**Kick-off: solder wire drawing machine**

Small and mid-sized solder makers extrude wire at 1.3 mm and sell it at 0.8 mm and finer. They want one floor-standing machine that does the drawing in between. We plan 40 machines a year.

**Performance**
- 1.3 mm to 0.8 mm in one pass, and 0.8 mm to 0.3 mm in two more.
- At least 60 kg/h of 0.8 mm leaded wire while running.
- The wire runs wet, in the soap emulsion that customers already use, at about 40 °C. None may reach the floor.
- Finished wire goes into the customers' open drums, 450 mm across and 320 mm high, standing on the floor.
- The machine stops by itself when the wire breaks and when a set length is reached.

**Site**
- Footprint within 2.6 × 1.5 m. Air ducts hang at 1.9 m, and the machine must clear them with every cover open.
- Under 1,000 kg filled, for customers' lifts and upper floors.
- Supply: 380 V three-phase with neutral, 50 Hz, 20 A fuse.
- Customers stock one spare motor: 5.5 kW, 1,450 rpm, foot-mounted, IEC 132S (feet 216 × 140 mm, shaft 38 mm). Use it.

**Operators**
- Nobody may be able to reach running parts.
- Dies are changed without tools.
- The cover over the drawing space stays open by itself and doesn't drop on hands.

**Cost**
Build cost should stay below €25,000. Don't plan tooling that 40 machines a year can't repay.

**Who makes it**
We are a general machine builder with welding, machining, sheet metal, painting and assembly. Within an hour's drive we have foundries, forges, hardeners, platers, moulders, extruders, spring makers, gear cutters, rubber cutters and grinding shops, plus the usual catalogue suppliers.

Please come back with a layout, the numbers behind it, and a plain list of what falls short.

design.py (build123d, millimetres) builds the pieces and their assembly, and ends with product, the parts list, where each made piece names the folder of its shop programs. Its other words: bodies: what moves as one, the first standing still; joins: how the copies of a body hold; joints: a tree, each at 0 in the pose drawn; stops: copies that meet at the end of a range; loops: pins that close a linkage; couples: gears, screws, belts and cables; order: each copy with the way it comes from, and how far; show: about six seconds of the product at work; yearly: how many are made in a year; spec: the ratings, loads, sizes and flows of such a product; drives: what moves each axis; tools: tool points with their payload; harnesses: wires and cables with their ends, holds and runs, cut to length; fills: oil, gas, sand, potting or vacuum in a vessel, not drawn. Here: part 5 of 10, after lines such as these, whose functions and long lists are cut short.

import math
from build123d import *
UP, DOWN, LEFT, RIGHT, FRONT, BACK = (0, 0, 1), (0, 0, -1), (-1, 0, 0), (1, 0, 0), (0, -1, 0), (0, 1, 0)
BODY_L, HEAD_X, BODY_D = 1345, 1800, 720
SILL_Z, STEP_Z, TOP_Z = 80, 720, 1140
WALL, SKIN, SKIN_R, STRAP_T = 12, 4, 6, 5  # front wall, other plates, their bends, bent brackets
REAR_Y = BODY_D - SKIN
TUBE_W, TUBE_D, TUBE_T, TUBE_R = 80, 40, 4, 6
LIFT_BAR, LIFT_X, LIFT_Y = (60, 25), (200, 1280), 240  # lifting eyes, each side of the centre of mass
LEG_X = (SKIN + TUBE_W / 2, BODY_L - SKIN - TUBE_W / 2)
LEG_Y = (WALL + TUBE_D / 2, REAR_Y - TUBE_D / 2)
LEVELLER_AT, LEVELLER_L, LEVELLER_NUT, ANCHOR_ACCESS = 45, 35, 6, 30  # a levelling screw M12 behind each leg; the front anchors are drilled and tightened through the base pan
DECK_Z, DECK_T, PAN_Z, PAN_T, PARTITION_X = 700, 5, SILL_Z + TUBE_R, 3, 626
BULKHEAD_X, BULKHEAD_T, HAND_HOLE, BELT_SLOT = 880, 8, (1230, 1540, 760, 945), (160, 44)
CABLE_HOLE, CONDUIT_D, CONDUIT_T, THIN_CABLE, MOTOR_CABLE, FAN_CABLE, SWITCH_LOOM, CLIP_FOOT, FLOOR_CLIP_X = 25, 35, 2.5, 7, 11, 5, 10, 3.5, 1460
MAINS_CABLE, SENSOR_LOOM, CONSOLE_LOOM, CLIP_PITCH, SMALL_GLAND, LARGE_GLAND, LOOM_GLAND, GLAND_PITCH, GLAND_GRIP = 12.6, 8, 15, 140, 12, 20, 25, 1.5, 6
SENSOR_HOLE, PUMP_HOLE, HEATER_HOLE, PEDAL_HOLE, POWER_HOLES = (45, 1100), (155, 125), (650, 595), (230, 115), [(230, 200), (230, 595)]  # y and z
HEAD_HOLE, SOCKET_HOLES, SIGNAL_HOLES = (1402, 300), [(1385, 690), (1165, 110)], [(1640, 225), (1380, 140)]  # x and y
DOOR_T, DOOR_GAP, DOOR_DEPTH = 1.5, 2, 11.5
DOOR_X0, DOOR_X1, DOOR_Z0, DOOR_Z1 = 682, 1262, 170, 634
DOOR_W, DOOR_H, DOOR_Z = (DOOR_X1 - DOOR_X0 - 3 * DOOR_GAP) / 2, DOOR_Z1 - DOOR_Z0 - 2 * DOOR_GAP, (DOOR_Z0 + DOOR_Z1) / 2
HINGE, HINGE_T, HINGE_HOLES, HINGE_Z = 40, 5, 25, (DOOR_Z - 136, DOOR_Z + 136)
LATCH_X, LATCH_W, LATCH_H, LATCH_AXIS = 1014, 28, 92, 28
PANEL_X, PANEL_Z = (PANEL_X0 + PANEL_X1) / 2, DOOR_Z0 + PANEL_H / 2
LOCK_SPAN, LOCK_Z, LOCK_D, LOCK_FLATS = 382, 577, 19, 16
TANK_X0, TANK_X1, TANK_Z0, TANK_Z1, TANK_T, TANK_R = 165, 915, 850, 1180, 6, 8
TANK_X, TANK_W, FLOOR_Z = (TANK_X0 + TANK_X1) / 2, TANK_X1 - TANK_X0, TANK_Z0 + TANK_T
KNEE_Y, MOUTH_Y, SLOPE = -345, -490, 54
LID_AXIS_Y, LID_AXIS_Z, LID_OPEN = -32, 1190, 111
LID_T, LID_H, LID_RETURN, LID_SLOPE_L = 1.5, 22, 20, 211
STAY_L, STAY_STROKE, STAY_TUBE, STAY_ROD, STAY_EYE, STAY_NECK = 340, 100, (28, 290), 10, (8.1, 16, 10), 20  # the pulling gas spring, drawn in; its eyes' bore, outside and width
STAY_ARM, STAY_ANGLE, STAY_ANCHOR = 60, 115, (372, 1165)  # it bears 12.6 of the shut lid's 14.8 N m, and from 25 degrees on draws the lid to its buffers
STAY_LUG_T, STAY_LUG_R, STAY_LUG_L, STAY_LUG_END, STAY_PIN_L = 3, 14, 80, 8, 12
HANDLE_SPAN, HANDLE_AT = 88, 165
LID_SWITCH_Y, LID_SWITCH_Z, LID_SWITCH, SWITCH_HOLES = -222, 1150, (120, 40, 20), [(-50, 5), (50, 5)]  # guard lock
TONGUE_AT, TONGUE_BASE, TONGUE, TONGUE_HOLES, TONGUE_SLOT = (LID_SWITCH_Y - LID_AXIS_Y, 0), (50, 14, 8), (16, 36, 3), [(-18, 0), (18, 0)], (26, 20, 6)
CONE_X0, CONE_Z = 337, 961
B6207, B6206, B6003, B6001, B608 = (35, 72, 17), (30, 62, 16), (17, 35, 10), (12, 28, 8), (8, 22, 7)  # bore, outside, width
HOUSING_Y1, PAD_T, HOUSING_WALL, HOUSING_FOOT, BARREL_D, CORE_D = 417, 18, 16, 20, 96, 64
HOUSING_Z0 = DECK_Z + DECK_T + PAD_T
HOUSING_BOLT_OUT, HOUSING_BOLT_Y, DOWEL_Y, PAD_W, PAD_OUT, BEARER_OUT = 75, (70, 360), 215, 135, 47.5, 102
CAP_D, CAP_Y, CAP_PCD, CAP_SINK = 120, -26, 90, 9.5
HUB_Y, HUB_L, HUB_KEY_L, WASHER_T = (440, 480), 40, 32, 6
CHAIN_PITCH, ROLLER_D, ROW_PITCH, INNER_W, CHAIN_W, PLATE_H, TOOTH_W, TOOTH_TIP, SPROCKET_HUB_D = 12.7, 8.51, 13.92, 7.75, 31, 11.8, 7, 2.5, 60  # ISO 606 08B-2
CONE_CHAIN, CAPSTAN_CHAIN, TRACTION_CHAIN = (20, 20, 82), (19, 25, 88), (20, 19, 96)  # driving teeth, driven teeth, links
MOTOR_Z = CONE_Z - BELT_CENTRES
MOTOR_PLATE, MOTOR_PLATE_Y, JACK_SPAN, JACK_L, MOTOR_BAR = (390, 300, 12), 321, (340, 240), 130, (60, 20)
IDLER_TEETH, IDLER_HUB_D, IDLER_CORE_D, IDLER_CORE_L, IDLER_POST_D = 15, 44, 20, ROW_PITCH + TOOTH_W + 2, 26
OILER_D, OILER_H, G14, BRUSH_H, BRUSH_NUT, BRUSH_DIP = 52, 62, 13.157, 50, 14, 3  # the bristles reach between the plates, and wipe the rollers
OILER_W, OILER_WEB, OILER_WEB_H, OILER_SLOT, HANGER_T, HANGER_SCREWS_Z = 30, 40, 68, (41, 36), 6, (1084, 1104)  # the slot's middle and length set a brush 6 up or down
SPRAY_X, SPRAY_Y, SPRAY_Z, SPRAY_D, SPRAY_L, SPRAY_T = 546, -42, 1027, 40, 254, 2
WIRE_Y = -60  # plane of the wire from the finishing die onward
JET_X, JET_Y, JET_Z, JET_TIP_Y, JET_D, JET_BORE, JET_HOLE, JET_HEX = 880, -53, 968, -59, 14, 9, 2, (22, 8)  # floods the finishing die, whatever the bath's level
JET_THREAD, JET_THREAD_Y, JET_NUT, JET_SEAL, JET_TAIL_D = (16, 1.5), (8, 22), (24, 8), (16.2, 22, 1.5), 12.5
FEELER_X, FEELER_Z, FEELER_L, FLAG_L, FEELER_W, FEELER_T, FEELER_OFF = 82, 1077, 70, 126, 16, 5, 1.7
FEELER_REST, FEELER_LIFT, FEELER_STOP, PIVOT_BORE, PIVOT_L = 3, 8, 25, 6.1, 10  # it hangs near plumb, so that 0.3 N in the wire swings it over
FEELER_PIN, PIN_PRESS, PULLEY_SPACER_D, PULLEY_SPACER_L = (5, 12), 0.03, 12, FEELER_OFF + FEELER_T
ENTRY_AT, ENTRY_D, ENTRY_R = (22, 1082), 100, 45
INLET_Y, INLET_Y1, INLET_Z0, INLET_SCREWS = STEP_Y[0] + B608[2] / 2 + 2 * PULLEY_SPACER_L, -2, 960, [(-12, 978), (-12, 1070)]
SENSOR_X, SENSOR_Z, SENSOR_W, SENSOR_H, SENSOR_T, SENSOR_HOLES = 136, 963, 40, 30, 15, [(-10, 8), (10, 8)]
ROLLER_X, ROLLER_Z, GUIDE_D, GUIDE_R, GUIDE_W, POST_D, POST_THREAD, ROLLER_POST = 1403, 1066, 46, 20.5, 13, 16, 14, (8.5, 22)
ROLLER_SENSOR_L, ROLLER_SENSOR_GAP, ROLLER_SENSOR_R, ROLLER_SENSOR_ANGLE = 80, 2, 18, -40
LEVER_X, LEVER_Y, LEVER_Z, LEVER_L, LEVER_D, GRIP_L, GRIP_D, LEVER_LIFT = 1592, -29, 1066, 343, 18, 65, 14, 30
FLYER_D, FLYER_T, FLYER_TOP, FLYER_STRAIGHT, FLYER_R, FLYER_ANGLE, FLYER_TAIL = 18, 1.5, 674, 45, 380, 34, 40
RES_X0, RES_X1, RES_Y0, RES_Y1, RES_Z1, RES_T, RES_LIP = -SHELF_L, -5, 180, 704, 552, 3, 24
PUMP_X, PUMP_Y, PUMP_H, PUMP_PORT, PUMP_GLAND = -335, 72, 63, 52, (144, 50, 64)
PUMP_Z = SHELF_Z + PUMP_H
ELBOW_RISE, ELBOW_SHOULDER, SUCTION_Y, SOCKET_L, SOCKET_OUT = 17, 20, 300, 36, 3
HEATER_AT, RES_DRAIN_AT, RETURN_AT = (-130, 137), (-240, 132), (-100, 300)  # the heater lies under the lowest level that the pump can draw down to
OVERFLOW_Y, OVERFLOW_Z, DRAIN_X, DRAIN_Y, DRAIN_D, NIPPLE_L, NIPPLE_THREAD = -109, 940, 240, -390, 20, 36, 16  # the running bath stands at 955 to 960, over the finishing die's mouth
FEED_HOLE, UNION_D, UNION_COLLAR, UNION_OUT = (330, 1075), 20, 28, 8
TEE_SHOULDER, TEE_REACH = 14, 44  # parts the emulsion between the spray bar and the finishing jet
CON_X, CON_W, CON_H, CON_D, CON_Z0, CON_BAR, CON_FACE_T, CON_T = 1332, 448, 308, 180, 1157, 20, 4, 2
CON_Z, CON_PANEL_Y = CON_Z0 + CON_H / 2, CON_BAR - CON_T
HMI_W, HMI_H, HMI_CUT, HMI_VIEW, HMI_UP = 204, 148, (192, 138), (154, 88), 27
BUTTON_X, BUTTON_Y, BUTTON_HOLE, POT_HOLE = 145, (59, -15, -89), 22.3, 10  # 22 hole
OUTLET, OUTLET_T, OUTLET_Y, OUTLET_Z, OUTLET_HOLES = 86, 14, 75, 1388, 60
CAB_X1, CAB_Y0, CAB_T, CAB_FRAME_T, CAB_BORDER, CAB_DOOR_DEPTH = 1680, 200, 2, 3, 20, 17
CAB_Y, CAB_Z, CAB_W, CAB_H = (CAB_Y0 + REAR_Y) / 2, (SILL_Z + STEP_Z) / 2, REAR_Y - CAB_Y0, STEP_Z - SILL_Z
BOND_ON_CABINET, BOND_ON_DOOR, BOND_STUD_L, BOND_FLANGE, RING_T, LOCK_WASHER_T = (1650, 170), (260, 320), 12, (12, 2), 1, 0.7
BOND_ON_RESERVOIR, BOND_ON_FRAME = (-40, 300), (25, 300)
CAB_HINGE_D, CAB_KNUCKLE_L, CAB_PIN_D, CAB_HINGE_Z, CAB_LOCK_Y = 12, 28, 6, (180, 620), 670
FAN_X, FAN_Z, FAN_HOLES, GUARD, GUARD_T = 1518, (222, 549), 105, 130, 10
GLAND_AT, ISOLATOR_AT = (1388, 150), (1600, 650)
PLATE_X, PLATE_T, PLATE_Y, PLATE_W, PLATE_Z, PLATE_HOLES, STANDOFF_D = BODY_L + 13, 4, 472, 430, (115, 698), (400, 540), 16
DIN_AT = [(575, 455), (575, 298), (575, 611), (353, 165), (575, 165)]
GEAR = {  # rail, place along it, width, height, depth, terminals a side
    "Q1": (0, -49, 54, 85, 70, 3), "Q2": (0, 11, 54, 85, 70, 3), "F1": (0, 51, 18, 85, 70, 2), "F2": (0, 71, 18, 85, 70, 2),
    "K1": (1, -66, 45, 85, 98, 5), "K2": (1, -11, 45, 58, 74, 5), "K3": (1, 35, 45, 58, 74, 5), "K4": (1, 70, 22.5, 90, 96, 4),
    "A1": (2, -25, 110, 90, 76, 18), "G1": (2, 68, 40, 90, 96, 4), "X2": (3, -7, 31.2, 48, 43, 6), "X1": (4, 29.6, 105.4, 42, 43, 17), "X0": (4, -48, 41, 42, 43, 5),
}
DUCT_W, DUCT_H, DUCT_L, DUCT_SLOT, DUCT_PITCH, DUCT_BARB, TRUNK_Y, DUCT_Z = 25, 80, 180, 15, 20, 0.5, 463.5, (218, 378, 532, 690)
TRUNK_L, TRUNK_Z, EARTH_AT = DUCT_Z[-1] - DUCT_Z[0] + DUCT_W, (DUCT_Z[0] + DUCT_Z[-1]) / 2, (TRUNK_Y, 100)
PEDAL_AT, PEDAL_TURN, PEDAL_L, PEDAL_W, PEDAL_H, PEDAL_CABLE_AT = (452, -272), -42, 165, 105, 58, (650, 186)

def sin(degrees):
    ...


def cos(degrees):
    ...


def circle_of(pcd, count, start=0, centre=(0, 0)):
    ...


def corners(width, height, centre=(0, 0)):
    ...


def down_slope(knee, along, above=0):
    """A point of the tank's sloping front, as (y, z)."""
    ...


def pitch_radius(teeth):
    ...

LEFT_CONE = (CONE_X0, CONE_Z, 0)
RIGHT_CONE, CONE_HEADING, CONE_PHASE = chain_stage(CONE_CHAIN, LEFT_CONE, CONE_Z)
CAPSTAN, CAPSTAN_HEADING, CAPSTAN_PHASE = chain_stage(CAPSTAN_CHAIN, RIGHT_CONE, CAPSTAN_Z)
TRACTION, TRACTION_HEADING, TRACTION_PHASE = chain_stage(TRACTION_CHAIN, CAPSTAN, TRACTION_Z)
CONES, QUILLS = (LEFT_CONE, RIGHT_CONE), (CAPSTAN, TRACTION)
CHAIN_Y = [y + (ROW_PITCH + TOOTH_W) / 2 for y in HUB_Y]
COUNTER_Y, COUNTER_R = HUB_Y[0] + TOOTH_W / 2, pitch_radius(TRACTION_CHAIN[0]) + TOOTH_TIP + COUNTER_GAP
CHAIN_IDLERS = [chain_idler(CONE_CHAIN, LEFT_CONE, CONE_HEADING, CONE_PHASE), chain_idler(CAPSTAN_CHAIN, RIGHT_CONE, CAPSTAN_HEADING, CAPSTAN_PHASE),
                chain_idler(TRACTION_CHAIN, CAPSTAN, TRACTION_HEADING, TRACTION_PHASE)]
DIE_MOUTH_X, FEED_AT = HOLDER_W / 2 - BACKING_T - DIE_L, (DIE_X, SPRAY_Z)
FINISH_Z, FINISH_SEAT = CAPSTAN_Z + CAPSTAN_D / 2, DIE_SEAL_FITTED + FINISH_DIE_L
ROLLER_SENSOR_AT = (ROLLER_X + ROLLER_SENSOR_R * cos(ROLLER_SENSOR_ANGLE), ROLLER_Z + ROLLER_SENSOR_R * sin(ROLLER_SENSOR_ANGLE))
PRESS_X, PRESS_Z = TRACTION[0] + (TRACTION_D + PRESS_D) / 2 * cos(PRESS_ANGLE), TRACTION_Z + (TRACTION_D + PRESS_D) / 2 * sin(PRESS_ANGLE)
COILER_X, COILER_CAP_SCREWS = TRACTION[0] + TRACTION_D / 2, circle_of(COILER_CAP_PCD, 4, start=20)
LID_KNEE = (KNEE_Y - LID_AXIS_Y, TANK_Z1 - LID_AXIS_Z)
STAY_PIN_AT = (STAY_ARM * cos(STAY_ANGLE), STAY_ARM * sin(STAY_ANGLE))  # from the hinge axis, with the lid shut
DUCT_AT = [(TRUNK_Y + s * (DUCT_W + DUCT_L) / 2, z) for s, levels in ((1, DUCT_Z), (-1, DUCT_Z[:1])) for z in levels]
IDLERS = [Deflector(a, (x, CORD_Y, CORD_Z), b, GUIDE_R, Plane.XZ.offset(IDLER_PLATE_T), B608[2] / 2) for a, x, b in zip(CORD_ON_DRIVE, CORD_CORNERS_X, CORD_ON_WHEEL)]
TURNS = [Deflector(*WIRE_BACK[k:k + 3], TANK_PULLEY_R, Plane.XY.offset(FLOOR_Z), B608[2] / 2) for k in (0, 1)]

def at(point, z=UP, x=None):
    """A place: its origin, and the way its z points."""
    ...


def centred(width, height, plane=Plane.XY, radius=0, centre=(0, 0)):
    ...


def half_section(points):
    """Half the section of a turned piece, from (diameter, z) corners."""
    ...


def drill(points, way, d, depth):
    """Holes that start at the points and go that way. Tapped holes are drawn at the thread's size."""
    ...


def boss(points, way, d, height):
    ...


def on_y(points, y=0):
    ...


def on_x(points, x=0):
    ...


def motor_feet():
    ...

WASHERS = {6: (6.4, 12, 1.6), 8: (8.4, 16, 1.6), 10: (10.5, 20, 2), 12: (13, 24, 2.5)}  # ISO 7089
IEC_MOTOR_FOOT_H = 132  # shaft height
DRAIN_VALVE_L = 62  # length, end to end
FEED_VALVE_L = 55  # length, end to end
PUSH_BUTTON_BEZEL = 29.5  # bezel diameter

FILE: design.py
PUSH_BUTTON_BEZEL_H = 11  # bezel height
PUSH_BUTTON_THREAD = 22  # barrel thread, major diameter
PUSH_BUTTON_BUTTON = 22.5  # button diameter
PUSH_BUTTON_RAISE = 0  # button's top above the bezel
PUSH_BUTTON_TRAVEL = 4  # button travel
PUSH_BUTTON_PANEL = 2  # panel thickness for which the nut is drawn
PUSH_BUTTON_BLOCKS = [-10]  # x of each contact block's middle
PUSH_BUTTON_BLOCK_L = 40  # contact block length, along y
PUSH_BUTTON_DEPTH = 52  # depth behind the panel's front


def make_push_button_barrel():
    with BuildPart() as barrel:
        with Locations((0, 0, PUSH_BUTTON_BEZEL_H / 2)):
            Cylinder(PUSH_BUTTON_BEZEL / 2, PUSH_BUTTON_BEZEL_H)
        chamfer(barrel.edges().sort_by(Axis.Z)[-1], 2.2)
        with Locations((0, 0, -9)):
            Cylinder(PUSH_BUTTON_THREAD / 2, 18)
        with Locations((0, 0, 1)):
            Cylinder(PUSH_BUTTON_BUTTON / 2 + 0.15, 20, align=(Align.CENTER, Align.CENTER, Align.MIN), mode=Mode.SUBTRACT)
        with Locations((0, PUSH_BUTTON_THREAD / 2, -0.8)):
            Box(3, 2.4, 1.6)  # key for the notch in the panel
    return barrel.part


def make_push_button_button():
    with BuildPart() as button:
        with Locations((0, 0, 1.2 + PUSH_BUTTON_TRAVEL)):
            Cylinder(PUSH_BUTTON_BUTTON / 2, PUSH_BUTTON_BEZEL_H + PUSH_BUTTON_RAISE - 1.2 - PUSH_BUTTON_TRAVEL, align=(Align.CENTER, Align.CENTER, Align.MIN))
        fillet(button.edges().sort_by(Axis.Z)[-1], 0.8)
    return button.part


def make_push_button_nut():
    with BuildPart() as nut:
        with BuildSketch(Plane.XY.offset(-PUSH_BUTTON_PANEL)):
            Circle(14)
            with PolarLocations(14, 12):
                Circle(1, mode=Mode.SUBTRACT)  # grips for the ring spanner
            Circle(PUSH_BUTTON_THREAD / 2 + 0.05, mode=Mode.SUBTRACT)
        extrude(amount=-5)
    return nut.part


def make_push_button_blocks():
    with BuildPart() as blocks:
        with BuildSketch(Plane.XY.offset(-14)):
            RectangleRounded(30, PUSH_BUTTON_BLOCK_L, 2)  # collar that clips on the barrel
        extrude(amount=-10)
        with Locations((0, 0, -14)):
            Cylinder(PUSH_BUTTON_THREAD / 2 + 0.05, 8, mode=Mode.SUBTRACT)
        with Locations(*[(x, 0, -12 - PUSH_BUTTON_DEPTH / 2) for x in PUSH_BUTTON_BLOCKS]):
            Box(9.6, PUSH_BUTTON_BLOCK_L - 2, PUSH_BUTTON_DEPTH - 24)
        with Locations(*[(x, s * (PUSH_BUTTON_BLOCK_L / 2 - 6), -PUSH_BUTTON_DEPTH) for x in PUSH_BUTTON_BLOCKS for s in (-1, 1)]):
            Cylinder(3.3, 8, mode=Mode.SUBTRACT)  # terminal screws
        with Locations(*[(x, s * (PUSH_BUTTON_BLOCK_L / 2 - 6), -PUSH_BUTTON_DEPTH + 3) for x in PUSH_BUTTON_BLOCKS for s in (-1, 1)]):
            Cylinder(2.8, 2.4)
            Box(6, 0.8, 1.2, align=(Align.CENTER, Align.CENTER, Align.MAX), mode=Mode.SUBTRACT)
    return blocks.part


SELECTOR_SWITCH_REACH = 14  # handle's length from the axis to its pointer end
SELECTOR_SWITCH_BEZEL = 30  # bezel diameter
SELECTOR_SWITCH_RIM = 9  # bezel height above the panel
SELECTOR_SWITCH_FACE = 23  # diameter of the turning part in the bezel
SELECTOR_SWITCH_TALL = 25  # highest point above the panel
SELECTOR_SWITCH_DRAWN = 45
SELECTOR_SWITCH_PANEL = 2  # panel thickness that the nut is drawn for
SELECTOR_SWITCH_BLOCKS = 1  # contact blocks: one in the middle, or two left and right of it
SELECTOR_SWITCH_DEPTH = 45  # depth behind the panel's front, without wires


def make_selector_switch_head():
    with BuildPart() as head:
        with Locations((0, 0, SELECTOR_SWITCH_RIM / 2)):
            Cylinder(SELECTOR_SWITCH_BEZEL / 2, SELECTOR_SWITCH_RIM)
        chamfer(head.edges().group_by(Axis.Z)[-1], 1.5)
        with Locations((0, 0, -8)):
            Cylinder(11, 16)  # M22 barrel through the panel
        with Locations((0, 11.5, -0.4 * SELECTOR_SWITCH_PANEL)):
            Box(3, 2.4, 0.8 * SELECTOR_SWITCH_PANEL)  # lug that sits in the hole's notch
        with Locations((0, 0, SELECTOR_SWITCH_RIM / 2 + 1)):
            Cylinder(SELECTOR_SWITCH_FACE / 2 + 0.15, SELECTOR_SWITCH_RIM - 2, mode=Mode.SUBTRACT)  # pocket for the turning part
        with Locations((0, 0, -9)):
            Cylinder(8, 14, mode=Mode.SUBTRACT)
        revolve(half_section([(20.4, -14), (22, -14), (22, -12.5), (20.4, -12.5)]), Axis.Z, mode=Mode.SUBTRACT)  # groove for the carrier
    return head.part


def make_selector_switch_nut():
    with BuildPart() as nut:
        with Locations((0, 0, -SELECTOR_SWITCH_PANEL - 2.5)):
            Cylinder(14.3, 5)
            Cylinder(11, 5, mode=Mode.SUBTRACT)
            with PolarLocations(14.6, 12):
                Cylinder(1.2, 5, mode=Mode.SUBTRACT)  # grips for the ring spanner
    return nut.part


def make_selector_switch_handle():
    with BuildPart() as handle:
        with Locations((0, 0, SELECTOR_SWITCH_RIM / 2 + 1.25)):
            Cylinder(SELECTOR_SWITCH_FACE / 2, SELECTOR_SWITCH_RIM - 1.5)
        with BuildSketch(Plane.XY.offset(SELECTOR_SWITCH_RIM + 0.3)):
            with Locations((0, (SELECTOR_SWITCH_REACH - 13) / 2)):
                RectangleRounded(8, SELECTOR_SWITCH_REACH + 13, 3.5)
        extrude(amount=SELECTOR_SWITCH_TALL - SELECTOR_SWITCH_RIM - 0.3, taper=3)
        fillet(handle.edges().group_by(Axis.Z)[-1], 0.8)
        with Locations((0, SELECTOR_SWITCH_REACH / 2 + 1, SELECTOR_SWITCH_TALL)):
            Box(1.6, SELECTOR_SWITCH_REACH - 5, 1, mode=Mode.SUBTRACT)  # white pointer line
    return handle.part.rotate(Axis.Z, SELECTOR_SWITCH_DRAWN)


def make_selector_switch_contacts():
    deep = SELECTOR_SWITCH_DEPTH - 20
    with BuildPart() as block:
        with Locations((0, 0, -16)):
            Box(30, 34, 8)  # carrier, snapped on the barrel
        with Locations((0, 0, -14)):
            Cylinder(11.05, 4, mode=Mode.SUBTRACT)
        revolve(half_section([(20.6, -13.95), (22.2, -13.95), (22.2, -12.6)]), Axis.Z)
        with Locations((0, 0, -20 - deep / 2)):
            with GridLocations(20, 1, SELECTOR_SWITCH_BLOCKS, 1):  # three places, 10 apart; of two blocks the middle stays free
                Box(9.8, 40, deep)
        with Locations((0, 0, -SELECTOR_SWITCH_DEPTH)):
            with GridLocations(20, 30, SELECTOR_SWITCH_BLOCKS, 2):
                Cylinder(3.3, 8, mode=Mode.SUBTRACT)
        with Locations((0, 0, -SELECTOR_SWITCH_DEPTH + 3)):
            with GridLocations(20, 30, SELECTOR_SWITCH_BLOCKS, 2):
                Cylinder(2.9, 2)  # terminal screws
                with Locations((0, 0, -1)):
                    Box(5, 0.8, 1.2, mode=Mode.SUBTRACT)
        with Locations((0, 0, -SELECTOR_SWITCH_DEPTH + 8)):
            with GridLocations(20, 40, SELECTOR_SWITCH_BLOCKS, 2):
                Box(5, 8, 4, mode=Mode.SUBTRACT)  # wire entries
    return block.part


SIGNAL_LAMP_D = 22  # body's thread
SIGNAL_LAMP_HEAD = 29  # collar diameter
SIGNAL_LAMP_FRONT = 12  # height in front of the panel
SIGNAL_LAMP_DEPTH = 42  # depth behind the panel's front face
SIGNAL_LAMP_SEAL = [28]  # outside diameter of the rubber ring under the collar, 1 mm thick, on sealed sizes
SIGNAL_LAMP_NUT = 29  # nut diameter
SIGNAL_LAMP_NUTH = 5  # nut thickness
SIGNAL_LAMP_PANEL = 2  # panel thickness that the nut is drawn for
SIGNAL_LAMP_SCREW = 6.5  # terminal screw's head
SIGNAL_LAMP_TERMINALS = [(s * (SIGNAL_LAMP_D / 4 + 0.5), 0, 9 - SIGNAL_LAMP_DEPTH) for s in (-1, 1)]


def make_signal_lamp_body():
    with BuildPart() as body:
        Cylinder(SIGNAL_LAMP_HEAD / 2, 0.25 * SIGNAL_LAMP_FRONT, align=(Align.CENTER, Align.CENTER, Align.MIN))
        Cylinder(SIGNAL_LAMP_D / 2, SIGNAL_LAMP_DEPTH, align=(Align.CENTER, Align.CENTER, Align.MAX))
        for ring in SIGNAL_LAMP_SEAL:  # the rubber ring, drawn with the body
            with BuildSketch():
                Circle(SIGNAL_LAMP_HEAD / 2 + 1)
                Circle(ring / 2, mode=Mode.SUBTRACT)
            extrude(amount=1, mode=Mode.SUBTRACT)
        with Locations((-SIGNAL_LAMP_D / 2 - 1, 0, -SIGNAL_LAMP_DEPTH), (SIGNAL_LAMP_D / 2 + 1, 0, -SIGNAL_LAMP_DEPTH)):  # a bay for each terminal, with a wall between
            Box(SIGNAL_LAMP_D, 0.62 * SIGNAL_LAMP_D, 9, align=(Align.CENTER, Align.CENTER, Align.MIN), mode=Mode.SUBTRACT)
        drill(SIGNAL_LAMP_TERMINALS, UP, 3, 7)
    return body.part


def make_signal_lamp_lens():
    with BuildPart() as lens:
        with Locations((0, 0, 0.25 * SIGNAL_LAMP_FRONT)):
            Cylinder(SIGNAL_LAMP_HEAD / 2 - 1, 0.75 * SIGNAL_LAMP_FRONT, align=(Align.CENTER, Align.CENTER, Align.MIN))
        fillet(lens.edges().group_by(Axis.Z)[-1], 0.3 * SIGNAL_LAMP_FRONT)
    return lens.part


def make_signal_lamp_nut():
    with BuildPart() as nut:
        with Locations((0, 0, -SIGNAL_LAMP_PANEL)):
            Cylinder(SIGNAL_LAMP_NUT / 2, SIGNAL_LAMP_NUTH, align=(Align.CENTER, Align.CENTER, Align.MAX))
            Cylinder(SIGNAL_LAMP_D / 2 + 0.05, SIGNAL_LAMP_NUTH, align=(Align.CENTER, Align.CENTER, Align.MAX), mode=Mode.SUBTRACT)
        with Locations((0, 0, -SIGNAL_LAMP_PANEL - SIGNAL_LAMP_NUTH / 2)):
            with PolarLocations(SIGNAL_LAMP_NUT / 2 + 0.5, 12):  # finger grips
                Cylinder(1.5, SIGNAL_LAMP_NUTH, mode=Mode.SUBTRACT)
    return nut.part


def make_signal_lamp_terminals():
    with BuildPart() as screws:
        boss(SIGNAL_LAMP_TERMINALS, UP, 3, 5)
        with Locations(*SIGNAL_LAMP_TERMINALS):
            Box(SIGNAL_LAMP_SCREW, 0.55 * SIGNAL_LAMP_D, 1, align=(Align.CENTER, Align.CENTER, Align.MAX))  # clamping plate
            Cylinder(SIGNAL_LAMP_SCREW / 2, 4, align=(Align.CENTER, Align.CENTER, Align.MAX))
        with Locations((-SIGNAL_LAMP_D / 4 - 0.5, 0, 5 - SIGNAL_LAMP_DEPTH), (SIGNAL_LAMP_D / 4 + 0.5, 0, 5 - SIGNAL_LAMP_DEPTH)):
            Box(SIGNAL_LAMP_SCREW, 0.8, 2.4, mode=Mode.SUBTRACT)
    return screws.part


FAN_MAINS_S = 120  # side of the square frame
FAN_MAINS_T = 38  # depth of the frame
FAN_MAINS_P = 105  # pitch of the four screw holes
FAN_MAINS_HOLE = 4.3  # screw hole
FAN_MAINS_FL = 5  # thickness of each of the two flanges
FAN_MAINS_BORE = 115  # air duct's inner diameter
FAN_MAINS_HUB = 64  # rotor hub's diameter
FAN_MAINS_BLADES = 5  # blades
FAN_MAINS_ARMS = 3  # struts that hold the motor
FAN_MAINS_ARM = 5  # depth of the struts
FAN_MAINS_WIRE = 1.7  # lead's outer diameter


def make_fan_mains_frame():
    with BuildPart() as frame:
        with BuildSketch(Plane.XY, Plane.XY.offset(FAN_MAINS_T - FAN_MAINS_FL)):
            RectangleRounded(FAN_MAINS_S, FAN_MAINS_S, (FAN_MAINS_S - FAN_MAINS_P) * 0.42)
        extrude(amount=FAN_MAINS_FL)
        with Locations((0, 0, FAN_MAINS_T / 2)):
            Cylinder(FAN_MAINS_S / 2 - 0.2, FAN_MAINS_T)
            Cylinder(FAN_MAINS_BORE / 2, FAN_MAINS_T, mode=Mode.SUBTRACT)
        with Locations((0, 0, FAN_MAINS_ARM / 2)):
            Cylinder(FAN_MAINS_HUB / 2, FAN_MAINS_ARM)  # motor's base, with the circuit board inside
        reach = (FAN_MAINS_BORE + 1 - FAN_MAINS_HUB) / 2 + 1
        for k in range(FAN_MAINS_ARMS):
            with Locations(Location((0, 0, 0), (0, 0, 360 / FAN_MAINS_ARMS * k - 90)) * Location((FAN_MAINS_HUB / 2 - 1 + reach / 2, 0, FAN_MAINS_ARM / 2))):
                Box(reach, 2 * FAN_MAINS_WIRE + 1.4, FAN_MAINS_ARM)
        with Locations(*[(x, y, FAN_MAINS_T / 2) for x in (-FAN_MAINS_P / 2, FAN_MAINS_P / 2) for y in (-FAN_MAINS_P / 2, FAN_MAINS_P / 2)]):
            Cylinder(FAN_MAINS_HOLE / 2, FAN_MAINS_T, mode=Mode.SUBTRACT)
        with Locations((0, -FAN_MAINS_HUB / 2 + 1 - FAN_MAINS_S / 2, FAN_MAINS_WIRE / 2)):
            Box(2 * FAN_MAINS_WIRE + 0.1, FAN_MAINS_S, FAN_MAINS_WIRE + 0.1, mode=Mode.SUBTRACT)  # the leads' channel, out through the flange
    return frame.part


def make_fan_mains_rotor():
    low, high = FAN_MAINS_ARM + 0.4, FAN_MAINS_T - 0.5
    tall, tip = high - low - 0.8, FAN_MAINS_BORE / 2 - 0.012 * FAN_MAINS_S - 0.1
    with BuildPart() as blade:
        for r, lean in ((FAN_MAINS_HUB / 2 - 0.6, 48), (tip + 2, 28)):
            c, s = math.cos(math.radians(lean)), math.sin(math.radians(lean))
            half = tall / s / 2 * 0.94
            with BuildSketch(Plane((r, 0, (low + high) / 2), (0, c, s), (1, 0, 0))):
                with BuildLine():
                    ThreePointArc((-half, 0), (0, half * 0.14 + 0.5 + FAN_MAINS_S / 150), (half, 0))
                    ThreePointArc((half, 0), (0, half * 0.14), (-half, 0))
                make_face()
        loft()
        with Locations((0, 0, (low + high) / 2)):
            Cylinder(tip, high - low, mode=Mode.INTERSECT)
    with BuildPart() as rotor:
        with Locations((0, 0, (low + high) / 2)):
            Cylinder(FAN_MAINS_HUB / 2, high - low)
        fillet(rotor.edges().group_by(Axis.Z)[-1], FAN_MAINS_HUB * 0.04)
        for k in range(FAN_MAINS_BLADES):
            add(blade.part.rotate(Axis.Z, 360 / FAN_MAINS_BLADES * k))
    return rotor.part


def make_fan_mains_leads():
    start, end = -FAN_MAINS_HUB / 2 + 0.9, -FAN_MAINS_S / 2 - 12  # the first 12 mm of about 300
    with BuildPart() as leads:
        with Locations(*[Location((x, (start + end) / 2, FAN_MAINS_WIRE / 2), (90, 0, 0)) for x in (-FAN_MAINS_WIRE / 2, FAN_MAINS_WIRE / 2)]):
            Cylinder(FAN_MAINS_WIRE / 2 - 0.02, start - end)
    return leads.part


ISOLATOR_A = 64  # front plate, square
ISOLATOR_PLATE = 6  # front plate thickness
ISOLATOR_E = 48  # fixing holes apart, both ways
ISOLATOR_SCREW = 4  # fixing screw
ISOLATOR_CENTRE = 12  # panel hole for the shaft
ISOLATOR_PANEL = 2  # panel thickness that it is drawn for
ISOLATOR_B = 58  # switch body, square
ISOLATOR_BASE = 22  # depth of the indexing part behind the panel
ISOLATOR_STAGE = 12.8  # depth of one contact stage
ISOLATOR_STAGES = 2  # stages, two contacts each
ISOLATOR_GRIP = 62  # knob's grip length
ISOLATOR_HASP, ISOLATOR_SHACKLE, ISOLATOR_EYE = (4, 12, 22), 7, (-7.5, 25, 20)  # when off, a padlock passes through the grip and the plate's hasp
ISOLATOR_KNOB_D = 38  # knob's disc
ISOLATOR_KNOB_H = 26  # knob height above the plate
ISOLATOR_ANGLES = [0, 60]  # knob angles of the positions, clockwise from the top


def make_isolator_plate():
    with BuildPart() as plate:
        with Locations((0, 0, ISOLATOR_PLATE / 2)):
            Box(ISOLATOR_A, ISOLATOR_A, ISOLATOR_PLATE)
        fillet(plate.edges().filter_by(Axis.Z), 3)
        fillet(plate.edges().group_by(Axis.Z)[-1], 1)
        with Locations((0, 0, ISOLATOR_PLATE)):
            Cylinder(ISOLATOR_KNOB_D / 2 + 0.5, 3, mode=Mode.SUBTRACT)  # the knob's seat
            for a in ISOLATOR_ANGLES:  # a mark for each position
                with Locations(Location((0, 0, 0), (0, 0, -a))):
                    with Locations((0, ISOLATOR_KNOB_D / 2 + 2.8, 0)):
                        Box(1, 3, 0.8, mode=Mode.SUBTRACT)
        Cylinder(ISOLATOR_CENTRE / 2 - 1, 4 * ISOLATOR_PLATE, mode=Mode.SUBTRACT)
        extrude(centred(*ISOLATOR_HASP[:2], Plane.XY.offset(ISOLATOR_PLATE), 1, ISOLATOR_EYE), ISOLATOR_HASP[2])
        drill([(0, *ISOLATOR_EYE[1:])], LEFT, ISOLATOR_SHACKLE, ISOLATOR_A)
        with GridLocations(ISOLATOR_E, ISOLATOR_E, 2, 2):
            Cylinder(ISOLATOR_SCREW / 2 + 0.1, 4 * ISOLATOR_PLATE, mode=Mode.SUBTRACT)
            with Locations((0, 0, ISOLATOR_PLATE)):
                Cylinder(ISOLATOR_SCREW + 0.1, 5, mode=Mode.SUBTRACT)
    return plate.part


def make_isolator_body():
    with BuildPart() as body:
        with Locations((0, 0, -ISOLATOR_PANEL - ISOLATOR_BASE / 2)):
            Box(ISOLATOR_B, ISOLATOR_B, ISOLATOR_BASE)
        fillet(body.edges().filter_by(Axis.Z), 4)
        for k in range(ISOLATOR_STAGES):
            z = -ISOLATOR_PANEL - ISOLATOR_BASE - k * ISOLATOR_STAGE
            with BuildSketch(Plane.XY.offset(z)):
                RectangleRounded(ISOLATOR_B - 3, ISOLATOR_B - 3, 2)
            extrude(amount=-0.6)
            with BuildSketch(Plane.XY.offset(z - 0.6)):
                RectangleRounded(ISOLATOR_B, ISOLATOR_B - 3, 2)
            extrude(amount=0.6 - ISOLATOR_STAGE)
            with Locations(*[(x * ISOLATOR_B / 2, y * ISOLATOR_B / 4, z - ISOLATOR_STAGE / 2) for x in (-1, 1) for y in (-1, 1)]):
                Box(9, 0.2 * ISOLATOR_B, ISOLATOR_STAGE - 2.6, mode=Mode.SUBTRACT)  # room for the wires
        with BuildSketch(Plane.XY.offset(-ISOLATOR_PANEL - ISOLATOR_BASE - ISOLATOR_STAGES * ISOLATOR_STAGE)):
            RectangleRounded(ISOLATOR_B - 6, ISOLATOR_B - 6, 3)
        extrude(amount=-2)
        with Locations((0, 0, -ISOLATOR_PANEL)):
            Cylinder(ISOLATOR_CENTRE / 2 - 2, 2 * ISOLATOR_PLATE + 1, mode=Mode.SUBTRACT)  # the shaft's socket
            with GridLocations(ISOLATOR_E, ISOLATOR_E, 2, 2):
                Cylinder(ISOLATOR_SCREW / 2 + 0.03, 24, mode=Mode.SUBTRACT)  # threads for the fixing screws, 12 deep
    return body.part


def make_isolator_knob():
    with BuildPart() as knob:
        with Locations((0, 0, ISOLATOR_PLATE + 1)):
            Cylinder(ISOLATOR_KNOB_D / 2, 4.6)
        with BuildSketch(Plane.XY.offset(ISOLATOR_PLATE + 3)):
            SlotOverall(ISOLATOR_GRIP, 0.27 * ISOLATOR_KNOB_D, rotation=90)
        extrude(amount=ISOLATOR_KNOB_H - 3, taper=3)
        fillet(knob.edges().group_by(Axis.Z)[-1], 1)
        with Locations((0, 0.3 * ISOLATOR_GRIP, ISOLATOR_PLATE + ISOLATOR_KNOB_H)):
            Box(1.2, 0.3 * ISOLATOR_GRIP, 0.8, mode=Mode.SUBTRACT)  # pointer line
        drill([ISOLATOR_EYE], RIGHT, ISOLATOR_SHACKLE, ISOLATOR_A)
        with Locations((0, 0, -ISOLATOR_PANEL / 2)):
            Cylinder(ISOLATOR_CENTRE / 2 - 2.1, 2 * ISOLATOR_PLATE + ISOLATOR_PANEL)  # shaft into the switch
    return knob.part


def make_isolator_terminals():
    with BuildPart() as terminals:
        for k in range(ISOLATOR_STAGES):
            z = -ISOLATOR_PANEL - ISOLATOR_BASE - (k + 0.5) * ISOLATOR_STAGE
            with Locations(*[Location((x * (ISOLATOR_B / 2 - 3), y * ISOLATOR_B / 4, z), (0, 90, 0)) for x in (-1, 1) for y in (-1, 1)]):
                Cylinder(ISOLATOR_STAGE / 2 - 1.8, 3)
    return terminals.part


CABLE_GLAND_D = 20  # entry thread, major diameter
CABLE_GLAND_TL = 9  # length of the entry thread, from the hexagon
CABLE_GLAND_RING = 1  # sealing ring under the hexagon, squeezed
CABLE_GLAND_S = 25  # spanner size of body and dome nut
CABLE_GLAND_H = 27  # height above the panel, tightened
CABLE_GLAND_HEX = 6.5  # top of the body's hexagon above the panel
CABLE_GLAND_NECK = 21.2  # neck inside the dome nut
CABLE_GLAND_SEAL = 17.2  # outside of the seal
CABLE_GLAND_CMAX = 13  # thickest cable
CABLE_GLAND_NS = 26  # spanner size of the locknut
CABLE_GLAND_NT = 6  # thickness of the locknut
CABLE_GLAND_PANEL = 2  # panel between sealing ring and locknut, as drawn


def cable_gland_helper(s, z, h):
    with BuildPart() as hexagon:
        with Locations((0, 0, z)):
            Cylinder(0.578 * s, h, align=(Align.CENTER, Align.CENTER, Align.MIN))
        chamfer(hexagon.faces().sort_by(Axis.Z)[-1].edges(), 0.05 * s)
        with BuildSketch(Plane.XY.offset(z)):
            RegularPolygon(s / 2, 6, major_radius=False)
        extrude(amount=h, mode=Mode.INTERSECT)
    return hexagon.part


def make_cable_gland_body():
    r, top, end = CABLE_GLAND_D / 2, 0.66 * CABLE_GLAND_H, CABLE_GLAND_RING - CABLE_GLAND_TL
    with BuildPart() as body:
        add(cable_gland_helper(CABLE_GLAND_S, CABLE_GLAND_RING, CABLE_GLAND_HEX - CABLE_GLAND_RING))
        with BuildSketch(Plane.XZ):  # entry thread below, neck for the dome nut above
            Polygon((0, end), (r - 0.7, end), (r, end + 0.7), (r, CABLE_GLAND_RING + 0.5), (CABLE_GLAND_NECK / 2, CABLE_GLAND_RING + 0.5), (CABLE_GLAND_NECK / 2, top), (0, top), align=None)
        revolve(axis=Axis.Z)
        with BuildSketch(Plane.XZ):  # cable bore, and the pocket of the seal
            Polygon((0, -CABLE_GLAND_TL - 1), (CABLE_GLAND_CMAX / 2 + 0.4, -CABLE_GLAND_TL - 1), (CABLE_GLAND_CMAX / 2 + 0.4, CABLE_GLAND_HEX), (CABLE_GLAND_SEAL / 2, CABLE_GLAND_HEX), (CABLE_GLAND_SEAL / 2, top + 1), (0, top + 1), align=None)
        revolve(axis=Axis.Z, mode=Mode.SUBTRACT)
    return body.part


def make_cable_gland_seal():
    with BuildPart() as seal:
        with BuildSketch(Plane.XZ):
            Polygon((CABLE_GLAND_CMAX / 2, CABLE_GLAND_HEX), (CABLE_GLAND_SEAL / 2 - 0.05, CABLE_GLAND_HEX), (CABLE_GLAND_SEAL / 2 - 0.05, 0.7 * CABLE_GLAND_H), (CABLE_GLAND_CMAX / 2 + 0.6, 0.93 * CABLE_GLAND_H), (CABLE_GLAND_CMAX / 2, 0.93 * CABLE_GLAND_H), align=None)
        revolve(axis=Axis.Z)
        with BuildSketch():  # the sealing ring under the hexagon
            Circle(CABLE_GLAND_S / 2)
            Circle(CABLE_GLAND_D / 2 + 0.1, mode=Mode.SUBTRACT)
        extrude(amount=CABLE_GLAND_RING)
    return seal.part


def make_cable_gland_dome_nut():
    low, mouth = CABLE_GLAND_HEX + 1, CABLE_GLAND_CMAX / 2 + 0.7
    with BuildPart() as nut:
        add(cable_gland_helper(CABLE_GLAND_S, low, 0.64 * CABLE_GLAND_H - low))
        with BuildSketch(Plane.XZ):  # the rounded dome
            with BuildLine():
                Polyline((0, low), (0.48 * CABLE_GLAND_S, low), (0.48 * CABLE_GLAND_S, 0.7 * CABLE_GLAND_H))
                RadiusArc((0.48 * CABLE_GLAND_S, 0.7 * CABLE_GLAND_H), (mouth + 0.5, CABLE_GLAND_H), -0.42 * CABLE_GLAND_S)
                Polyline((mouth + 0.5, CABLE_GLAND_H), (0, CABLE_GLAND_H), (0, low))
            make_face()
        revolve(axis=Axis.Z)
        with BuildSketch(Plane.XZ):  # thread, then the cone that squeezes the seal
            Polygon((0, low - 1), (CABLE_GLAND_NECK / 2 + 0.05, low - 1), (CABLE_GLAND_NECK / 2 + 0.05, 0.67 * CABLE_GLAND_H), (CABLE_GLAND_SEAL / 2, 0.7 * CABLE_GLAND_H + 0.1), (mouth, 0.93 * CABLE_GLAND_H), (mouth, CABLE_GLAND_H + 1), (0, CABLE_GLAND_H + 1), align=None)
        revolve(axis=Axis.Z, mode=Mode.SUBTRACT)
    return nut.part


def make_cable_gland_locknut():
    with BuildPart() as nut:
        add(cable_gland_helper(CABLE_GLAND_NS, CABLE_GLAND_PANEL, CABLE_GLAND_NT), rotation=(180, 0, 0))
        Cylinder(CABLE_GLAND_D / 2 + 0.05, 4 * CABLE_GLAND_H, mode=Mode.SUBTRACT)
    return nut.part


def make_bore_circlip(groove, thickness, lug, width, hole, gap):
    outer = groove / 2  # it presses on the groove's floor
    reach, across = outer - lug + hole, gap / 2 + hole  # a plier hole from the middle of the ring, and of the gap
    turn = math.asin(across / reach)
    with BuildPart() as clip:
        with BuildSketch() as flat:
            Circle(outer + width)
            with Locations((0, -0.2 * width)):
                Circle(outer - 0.8 * width, mode=Mode.SUBTRACT)  # off centre: the ring thins towards its lugs
            with Locations(Location((0, 0, 0), (0, 0, math.degrees(turn)))):
                with Locations((-gap / 4, -outer)):
                    Rectangle(2 * hole + gap / 2, 2 * lug)
            mirror(about=Plane.YZ)
            Circle(outer, mode=Mode.INTERSECT)
            Rectangle(gap, 2 * outer, align=(Align.CENTER, Align.MAX), mode=Mode.SUBTRACT)
            fillet(flat.vertices(), 0.2 * width)
            with Locations(*[(side * across, -reach * math.cos(turn)) for side in (-1, 1)]):
                Circle(hole / 2, mode=Mode.SUBTRACT)  # for the pliers
        extrude(amount=thickness)
    return clip.part


EYE_BOLT_D = 16  # thread, major diameter
EYE_BOLT_PITCH = 2  # thread pitch
EYE_BOLT_L = 27  # thread length below the collar
EYE_BOLT_COLLAR = 35  # collar diameter
EYE_BOLT_E = 12  # collar height
EYE_BOLT_OUTER = 63  # ring, outer diameter
EYE_BOLT_INNER = 35  # ring, inner diameter
EYE_BOLT_H = 62  # from the seat to the ring's top


def make_eye_bolt_bolt():
    wire = (EYE_BOLT_OUTER - EYE_BOLT_INNER) / 2
    middle = EYE_BOLT_H - EYE_BOLT_OUTER / 2
    with BuildPart() as bolt:
        Cylinder(EYE_BOLT_D / 2, EYE_BOLT_L, align=(Align.CENTER, Align.CENTER, Align.MAX))
        chamfer(bolt.faces().sort_by(Axis.Z)[0].edges(), EYE_BOLT_PITCH * 0.6)
        # the collar rises as a cone into the ring
        Cylinder(EYE_BOLT_COLLAR / 2, 0.45 * EYE_BOLT_E, align=(Align.CENTER, Align.CENTER, Align.MIN))
        with Locations((0, 0, 0.45 * EYE_BOLT_E)):
            Cone(0.49 * EYE_BOLT_COLLAR, 0.28 * wire, 0.55 * EYE_BOLT_E, align=(Align.CENTER, Align.CENTER, Align.MIN))
        with Locations(Location((0, 0, middle), (90, 0, 0))):
            Torus(EYE_BOLT_OUTER / 2 - wire / 2, wire / 2)
    return bolt.part


OIL_LEVEL_GAUGE_C = 127  # bolts apart
OIL_LEVEL_GAUGE_L = 159  # length
OIL_LEVEL_GAUGE_W = 35  # width
OIL_LEVEL_GAUGE_T = 22  # depth off the wall
OIL_LEVEL_GAUGE_BOLT = 10  # bolt thread
OIL_LEVEL_GAUGE_BL = 21  # bolt length behind the seat


def make_oil_level_gauge_gauge():
    with BuildPart() as gauge:
        Box(OIL_LEVEL_GAUGE_W, OIL_LEVEL_GAUGE_L, OIL_LEVEL_GAUGE_T - 5, align=(Align.CENTER, Align.CENTER, Align.MIN))
        fillet(gauge.edges().filter_by(Axis.Z), 8)
        with Locations((0, 0, OIL_LEVEL_GAUGE_T - 5)):
            Box(OIL_LEVEL_GAUGE_W * 0.5, OIL_LEVEL_GAUGE_C - 26, 4, mode=Mode.SUBTRACT)  # window
        with Locations((0, OIL_LEVEL_GAUGE_C / 2, 0), (0, -OIL_LEVEL_GAUGE_C / 2, 0)):
            Cylinder(OIL_LEVEL_GAUGE_BOLT / 2, OIL_LEVEL_GAUGE_BL, align=(Align.CENTER, Align.CENTER, Align.MAX))
        with BuildSketch(Plane.XY.offset(OIL_LEVEL_GAUGE_T - 5)):
            with Locations((0, OIL_LEVEL_GAUGE_C / 2), (0, -OIL_LEVEL_GAUGE_C / 2)):
                RegularPolygon(OIL_LEVEL_GAUGE_BOLT * 0.75, 6, major_radius=False)
        extrude(amount=5)
    return gauge.part


# ---------------------------------------------------------------- Where the copies stand

def spots(points, z=UP, x=None):
    return [at(p, z, x) for p in points]


def around(shaft, y=0):
    """On a shaft's axis, standing still."""
    return at((shaft[0], y, shaft[1]), BACK)


def keyed(shaft, y=0):
    """On a shaft's axis, turned with its keys."""
    return around(shaft, y) * Rot(0, 0, shaft[2])


def on_rail(tag):
    rail, along = GEAR[tag][:2]
    return at((PLATE_X + PLATE_T + 7.5, DIN_AT[rail][0] + along, DIN_AT[rail][1]), RIGHT)


HERE, SIDES, FLIP = [Location()], (-1, 1), Rot(180, 0, 0)
SHAFTS, PRESS, LEVER = CONES + QUILLS, (PRESS_X, PRESS_Z), (LEVER_X, LEVER_Z)
LEVELLERS = [(x, y + LEVELLER_AT) for y in LEG_Y for x in LEG_X]
LID = Pos(TANK_X, LID_AXIS_Y, LID_AXIS_Z) * Rot(-LID_OPEN, 0, 0)
HANDLE = LID * at((0, *down_slope(LID_KNEE, HANDLE_AT, LID_H)), (0, -sin(SLOPE), cos(SLOPE)))
STAY_SEATS = [LID * at((STAY_LUG_T / 2, *STAY_PIN_AT), RIGHT), at((TANK_X + STAY_LUG_T / 2, *STAY_ANCHOR), RIGHT)]
ROD_EYE, TUBE_EYE = [(seat * Pos(0, 0, WASHERS[8][2] + STAY_EYE[2] / 2 + 0.2)).position for seat in STAY_SEATS]
STAY, STAY_OUT = at(TUBE_EYE, RIGHT, tuple(ROD_EYE - TUBE_EYE)), (ROD_EYE - TUBE_EYE).length - STAY_L
LID_TONGUE, SWITCH = LID * at((-TANK_W / 2, *TONGUE_AT), LEFT), at((TANK_X0, LID_SWITCH_Y, LID_SWITCH_Z), LEFT)
HINGES = [at((x, 0, z), FRONT, way) for x, way in ((DOOR_X0, RIGHT), (DOOR_X1, LEFT)) for z in HINGE_Z]
LATCH = at((LATCH_X, 0, DOOR_Z), FRONT)
LOCKS = spots([(PANEL_X + s * LOCK_SPAN / 2, 0, LOCK_Z) for s in SIDES], FRONT, UP)
CAB_LOCK, CAB_GRIP, CAB_AXIS = at((CAB_X1 + CAB_DOOR_DEPTH, CAB_LOCK_Y, CAB_Z), RIGHT), CAB_DOOR_DEPTH + CAB_FRAME_T, (CAB_X1, CAB_Y0 - CAB_HINGE_D / 2)
HOUSING_X = (CONE_X0 - HOUSING_BOLT_OUT, RIGHT_CONE[0] + HOUSING_BOLT_OUT)
HOUSING_BOLTS, HOUSING_TOP = [(x, y) for x in HOUSING_X for y in HOUSING_BOLT_Y], HOUSING_Z0 + HOUSING_FOOT
CAP_SCREWS = [p for cone in CONES for p in circle_of(CAP_PCD, 4, 45, cone)]

MOTOR_SEAT, BAR_Z = MOTOR_Z - IEC_MOTOR_FOOT_H, SILL_Z + TUBE_W
MOTOR = Pos(CONE_X0, HUB_Y[1], MOTOR_SEAT) * Rot(0, 0, 90)
MOTOR_BOLTS, JACKS = [(CONE_X0 + x, MOTOR_PLATE_Y + y) for x, y in motor_feet()], corners(*JACK_SPAN, (CONE_X0, MOTOR_PLATE_Y))
OILED = [(shaft[0], CHAIN_Y[k % 2], shaft[1] + pitch_radius(teeth) + PLATE_H / 2)  # the top of each chain, on a sprocket
         for k, (shaft, teeth) in enumerate(((LEFT_CONE, CONE_CHAIN[0]), (RIGHT_CONE, CAPSTAN_CHAIN[0]), (TRACTION, TRACTION_CHAIN[1])))]
OILERS, OILER_SCREWS = [Pos(x, y, z - BRUSH_DIP + BRUSH_H) for x, y, z in OILED], spots([(x, y + OILER_WEB, z) for x, y, _ in OILED for z in HANGER_SCREWS_Z], BACK)
IDLER_SEATS = [around(idler, CHAIN_Y[k % 2] - IDLER_CORE_L / 2) for k, idler in enumerate(CHAIN_IDLERS)]
COUNTER = around(CAPSTAN, COUNTER_Y) * Rot(0, 0, TRACTION_HEADING) * at((COUNTER_R, 0, 0), RIGHT, UP)
SPRAY_ENDS = [at((SPRAY_X + s * SPRAY_L / 2, SPRAY_Y, SPRAY_Z), (s, 0, 0)) for s in SIDES]
FINISH = Pos(TANK_X1, WIRE_Y, FINISH_Z)
FEELER_SEAT, SENSOR = at((FEELER_X, INLET_Y, FEELER_Z), FRONT), at((SENSOR_X, INLET_Y, SENSOR_Z), FRONT)
FEELER, ENTRY = FEELER_SEAT * Pos(0, 0, FEELER_OFF) * Rot(0, 0, FEELER_REST), at((ENTRY_AT[0], INLET_Y, ENTRY_AT[1]), FRONT)
PULLEY_SPACERS = [FEELER * Pos(0, -FEELER_L, FEELER_T), ENTRY, ENTRY * Pos(0, 0, PULLEY_SPACER_L)]
ON_SPACER = Pos(0, 0, PULLEY_SPACER_L + B608[2] / 2)
WIRE_PULLEYS = [PULLEY_SPACERS[0] * ON_SPACER, *[turn.place for turn in TURNS], PULLEY_SPACERS[2] * ON_SPACER]
GUIDES = [at((ROLLER_X, WIRE_Y, ROLLER_Z), FRONT), *[idler.place for idler in IDLERS]]
ROLLER_SENSOR = around(ROLLER_SENSOR_AT, WIRE_Y + GUIDE_W / 2 + ROLLER_SENSOR_GAP)
COILER = Pos(COILER_X, WIRE_Y, 0)
SPOUT = COILER * Pos(FLYER_R, 0, FLYER_TOP - FLYER_STRAIGHT) * Rot(0, -FLYER_ANGLE, 0) * at((-FLYER_R, 0, -FLYER_TAIL), DOWN)
PUMP, FEED_Z = Pos(PUMP_X, PUMP_Y, PUMP_Z), PUMP_Z + PUMP_PORT + ELBOW_RISE
FEED_Y, RETURN_X = PUMP_Y + ELBOW_SHOULDER + FEED_VALVE_L, TANK_X0 - SOCKET_L - ELBOW_RISE
FEED_VALVE, DRAIN_VALVE = at((PUMP_X, FEED_Y - FEED_VALVE_L / 2, FEED_Z), LEFT), at((DRAIN_X, DRAIN_Y, TANK_Z0 - NIPPLE_L + 12 - DRAIN_VALVE_L / 2), RIGHT, DOWN)
SUCTION_WAY = [(PUMP_X, PUMP_Y + PUMP_PORT + 10, PUMP_Z), (PUMP_X, SUCTION_Y - ELBOW_SHOULDER - 2, PUMP_Z)]
FEED_WAY = [(PUMP_X, FEED_Y + 10, FEED_Z), (PUMP_X, 250, FEED_Z), (PUMP_X, 540, 660), (60, *FEED_HOLE), (TANK_X0 - UNION_OUT - 2, *FEED_HOLE)]
LINK_WAY = on_x([FEED_HOLE], TANK_X0 + UNION_OUT + 2) + on_x([FEED_HOLE], FEED_AT[0] - TEE_SHOULDER - 2)
SPRAY_WAY = [*[(FEED_AT[0], y, FEED_HOLE[1]) for y in (FEED_HOLE[0] - TEE_SHOULDER - 2, 240)], *on_y([FEED_AT], 120), *on_y([FEED_AT], WALL + 16)]
JET_WAY = [(FEED_AT[0] + TEE_SHOULDER + 2, *FEED_HOLE), (JET_X, *FEED_HOLE), (JET_X, 120, JET_Z), (JET_X, JET_THREAD_Y[1] + 2, JET_Z)]
FINISHING_JET = around((JET_X, JET_Z))
RETURN_WAY = [(RETURN_X, OVERFLOW_Y, OVERFLOW_Z - ELBOW_SHOULDER - 2), (RETURN_X, OVERFLOW_Y, 780), (*RETURN_AT, 730), (*RETURN_AT, RES_Z1 - 60)]
PANEL, CONSOLE_BACK = at((CON_X, CON_PANEL_Y, CON_Z), FRONT), at((CON_X, CON_D + CON_T, CON_Z), BACK)
ALARM_LAMP, POWER_LAMP, SELECTOR, STOP_BUTTON, RUN_BUTTON, SPEED_KNOB = [PANEL * Pos(s * BUTTON_X, y, 0) for s in SIDES for y in BUTTON_Y]
SCREEN, SOCKET = PANEL * Pos(0, HMI_UP, 0), at((CON_X - CON_W / 2, OUTLET_Y, OUTLET_Z), LEFT, FRONT)
FAN_BACK, FAN_SCREWS = CAB_Y0 + CAB_T + FAN_MAINS_T, [p for z in FAN_Z for p in corners(FAN_HOLES, FAN_HOLES, (FAN_X, z))]
FANS = [at((FAN_X, FAN_BACK, FAN_Z[0]), FRONT), at((FAN_X, CAB_Y0 + CAB_T, FAN_Z[1]), BACK, LEFT)]  # in below, out above
GLAND, ISOLATOR = at((GLAND_AT[0], CAB_Y0, GLAND_AT[1]), FRONT), at((ISOLATOR_AT[0], REAR_Y, ISOLATOR_AT[1]), BACK, LEFT)
PEDAL = Pos(*PEDAL_AT, 0) * Rot(0, 0, PEDAL_TURN)
DUCTS, TRUNK = spots(on_x(DUCT_AT, PLATE_X + PLATE_T), RIGHT), at((PLATE_X + PLATE_T, TRUNK_Y, TRUNK_Z), RIGHT, UP)
CAB_FLOOR, CAB_FRONT, CAB_BACK, BEARER_UNDERSIDE = SILL_Z + CAB_T, CAB_Y0 + CAB_T, REAR_Y - CAB_T, DECK_Z - TUBE_W
EARTH_POINTS = [root * Pos(0, 0, BOND_FLANGE[1]) for root in (at((BODY_L, *EARTH_AT), RIGHT, UP), around(BOND_ON_CABINET, CAB_FRONT), at((CAB_X1 + CAB_DOOR_DEPTH - DOOR_T, *BOND_ON_DOOR), LEFT),
                                                              around(BOND_ON_RESERVOIR, RES_Y1), around(BOND_ON_FRAME, BODY_D))]
CLIP_SIZES = {"Small cable clip": FAN_CABLE, "Cable clip": THIN_CABLE, "Loom clip": SWITCH_LOOM, "Large cable clip": MOTOR_CABLE, "Mains clip": MAINS_CABLE, "Sensor clip": SENSOR_LOOM, "Console clip": CONSOLE_LOOM}


def floor_clips(lane, along, terminal):
    """Down a lane of the cabinet's floor, and round to a terminal."""
    return [*spots([(lane, y, CAB_FLOOR) for y in along], UP, BACK), at((FLOOR_CLIP_X, terminal, CAB_FLOOR))]


CLIP_ROWS = {  # cable size, what the clips stick to, and their places
    "sensor wall": (SENSOR_LOOM, "Front wall", spots([(1240 - CLIP_PITCH * k, WALL, SENSOR_HOLE[1]) for k in range(8)], BACK)),
    "sensor tank": (THIN_CABLE, "Tank shell", spots([(TANK_X0, y, LID_SWITCH_Z) for y in (-30, -100)], LEFT)),
    "sensor side": (THIN_CABLE, "Left side", [at((TANK_X0, SENSOR_HOLE[0], 1010), LEFT, UP)]),
    "counter bulkhead": (THIN_CABLE, "Bulkhead", spots([(LIFT_X[1], HOUSING_Y1 - BULKHEAD_T, z) for z in (980, 1045)], FRONT, UP)),
    "counter beam": (THIN_CABLE, "Lifting beam-2", spots([(LIFT_X[1], LIFT_Y - s * CLIP_PITCH / 2, TOP_Z - SKIN - LIFT_BAR[1]) for s in SIDES], DOWN, BACK)),
    "loom wall": (CONSOLE_LOOM, "Front wall", [at((CON_X, WALL, 830), BACK, UP)]),
    "switch back": (SWITCH_LOOM, "Cabinet back", [at((1550, CAB_BACK, 590), FRONT)]),
    "signal front": (FAN_CABLE, "Cabinet shell", spots([(SIGNAL_HOLES[0][0], CAB_FRONT, 450 + CLIP_PITCH * k) for k in range(2)], BACK, UP)),
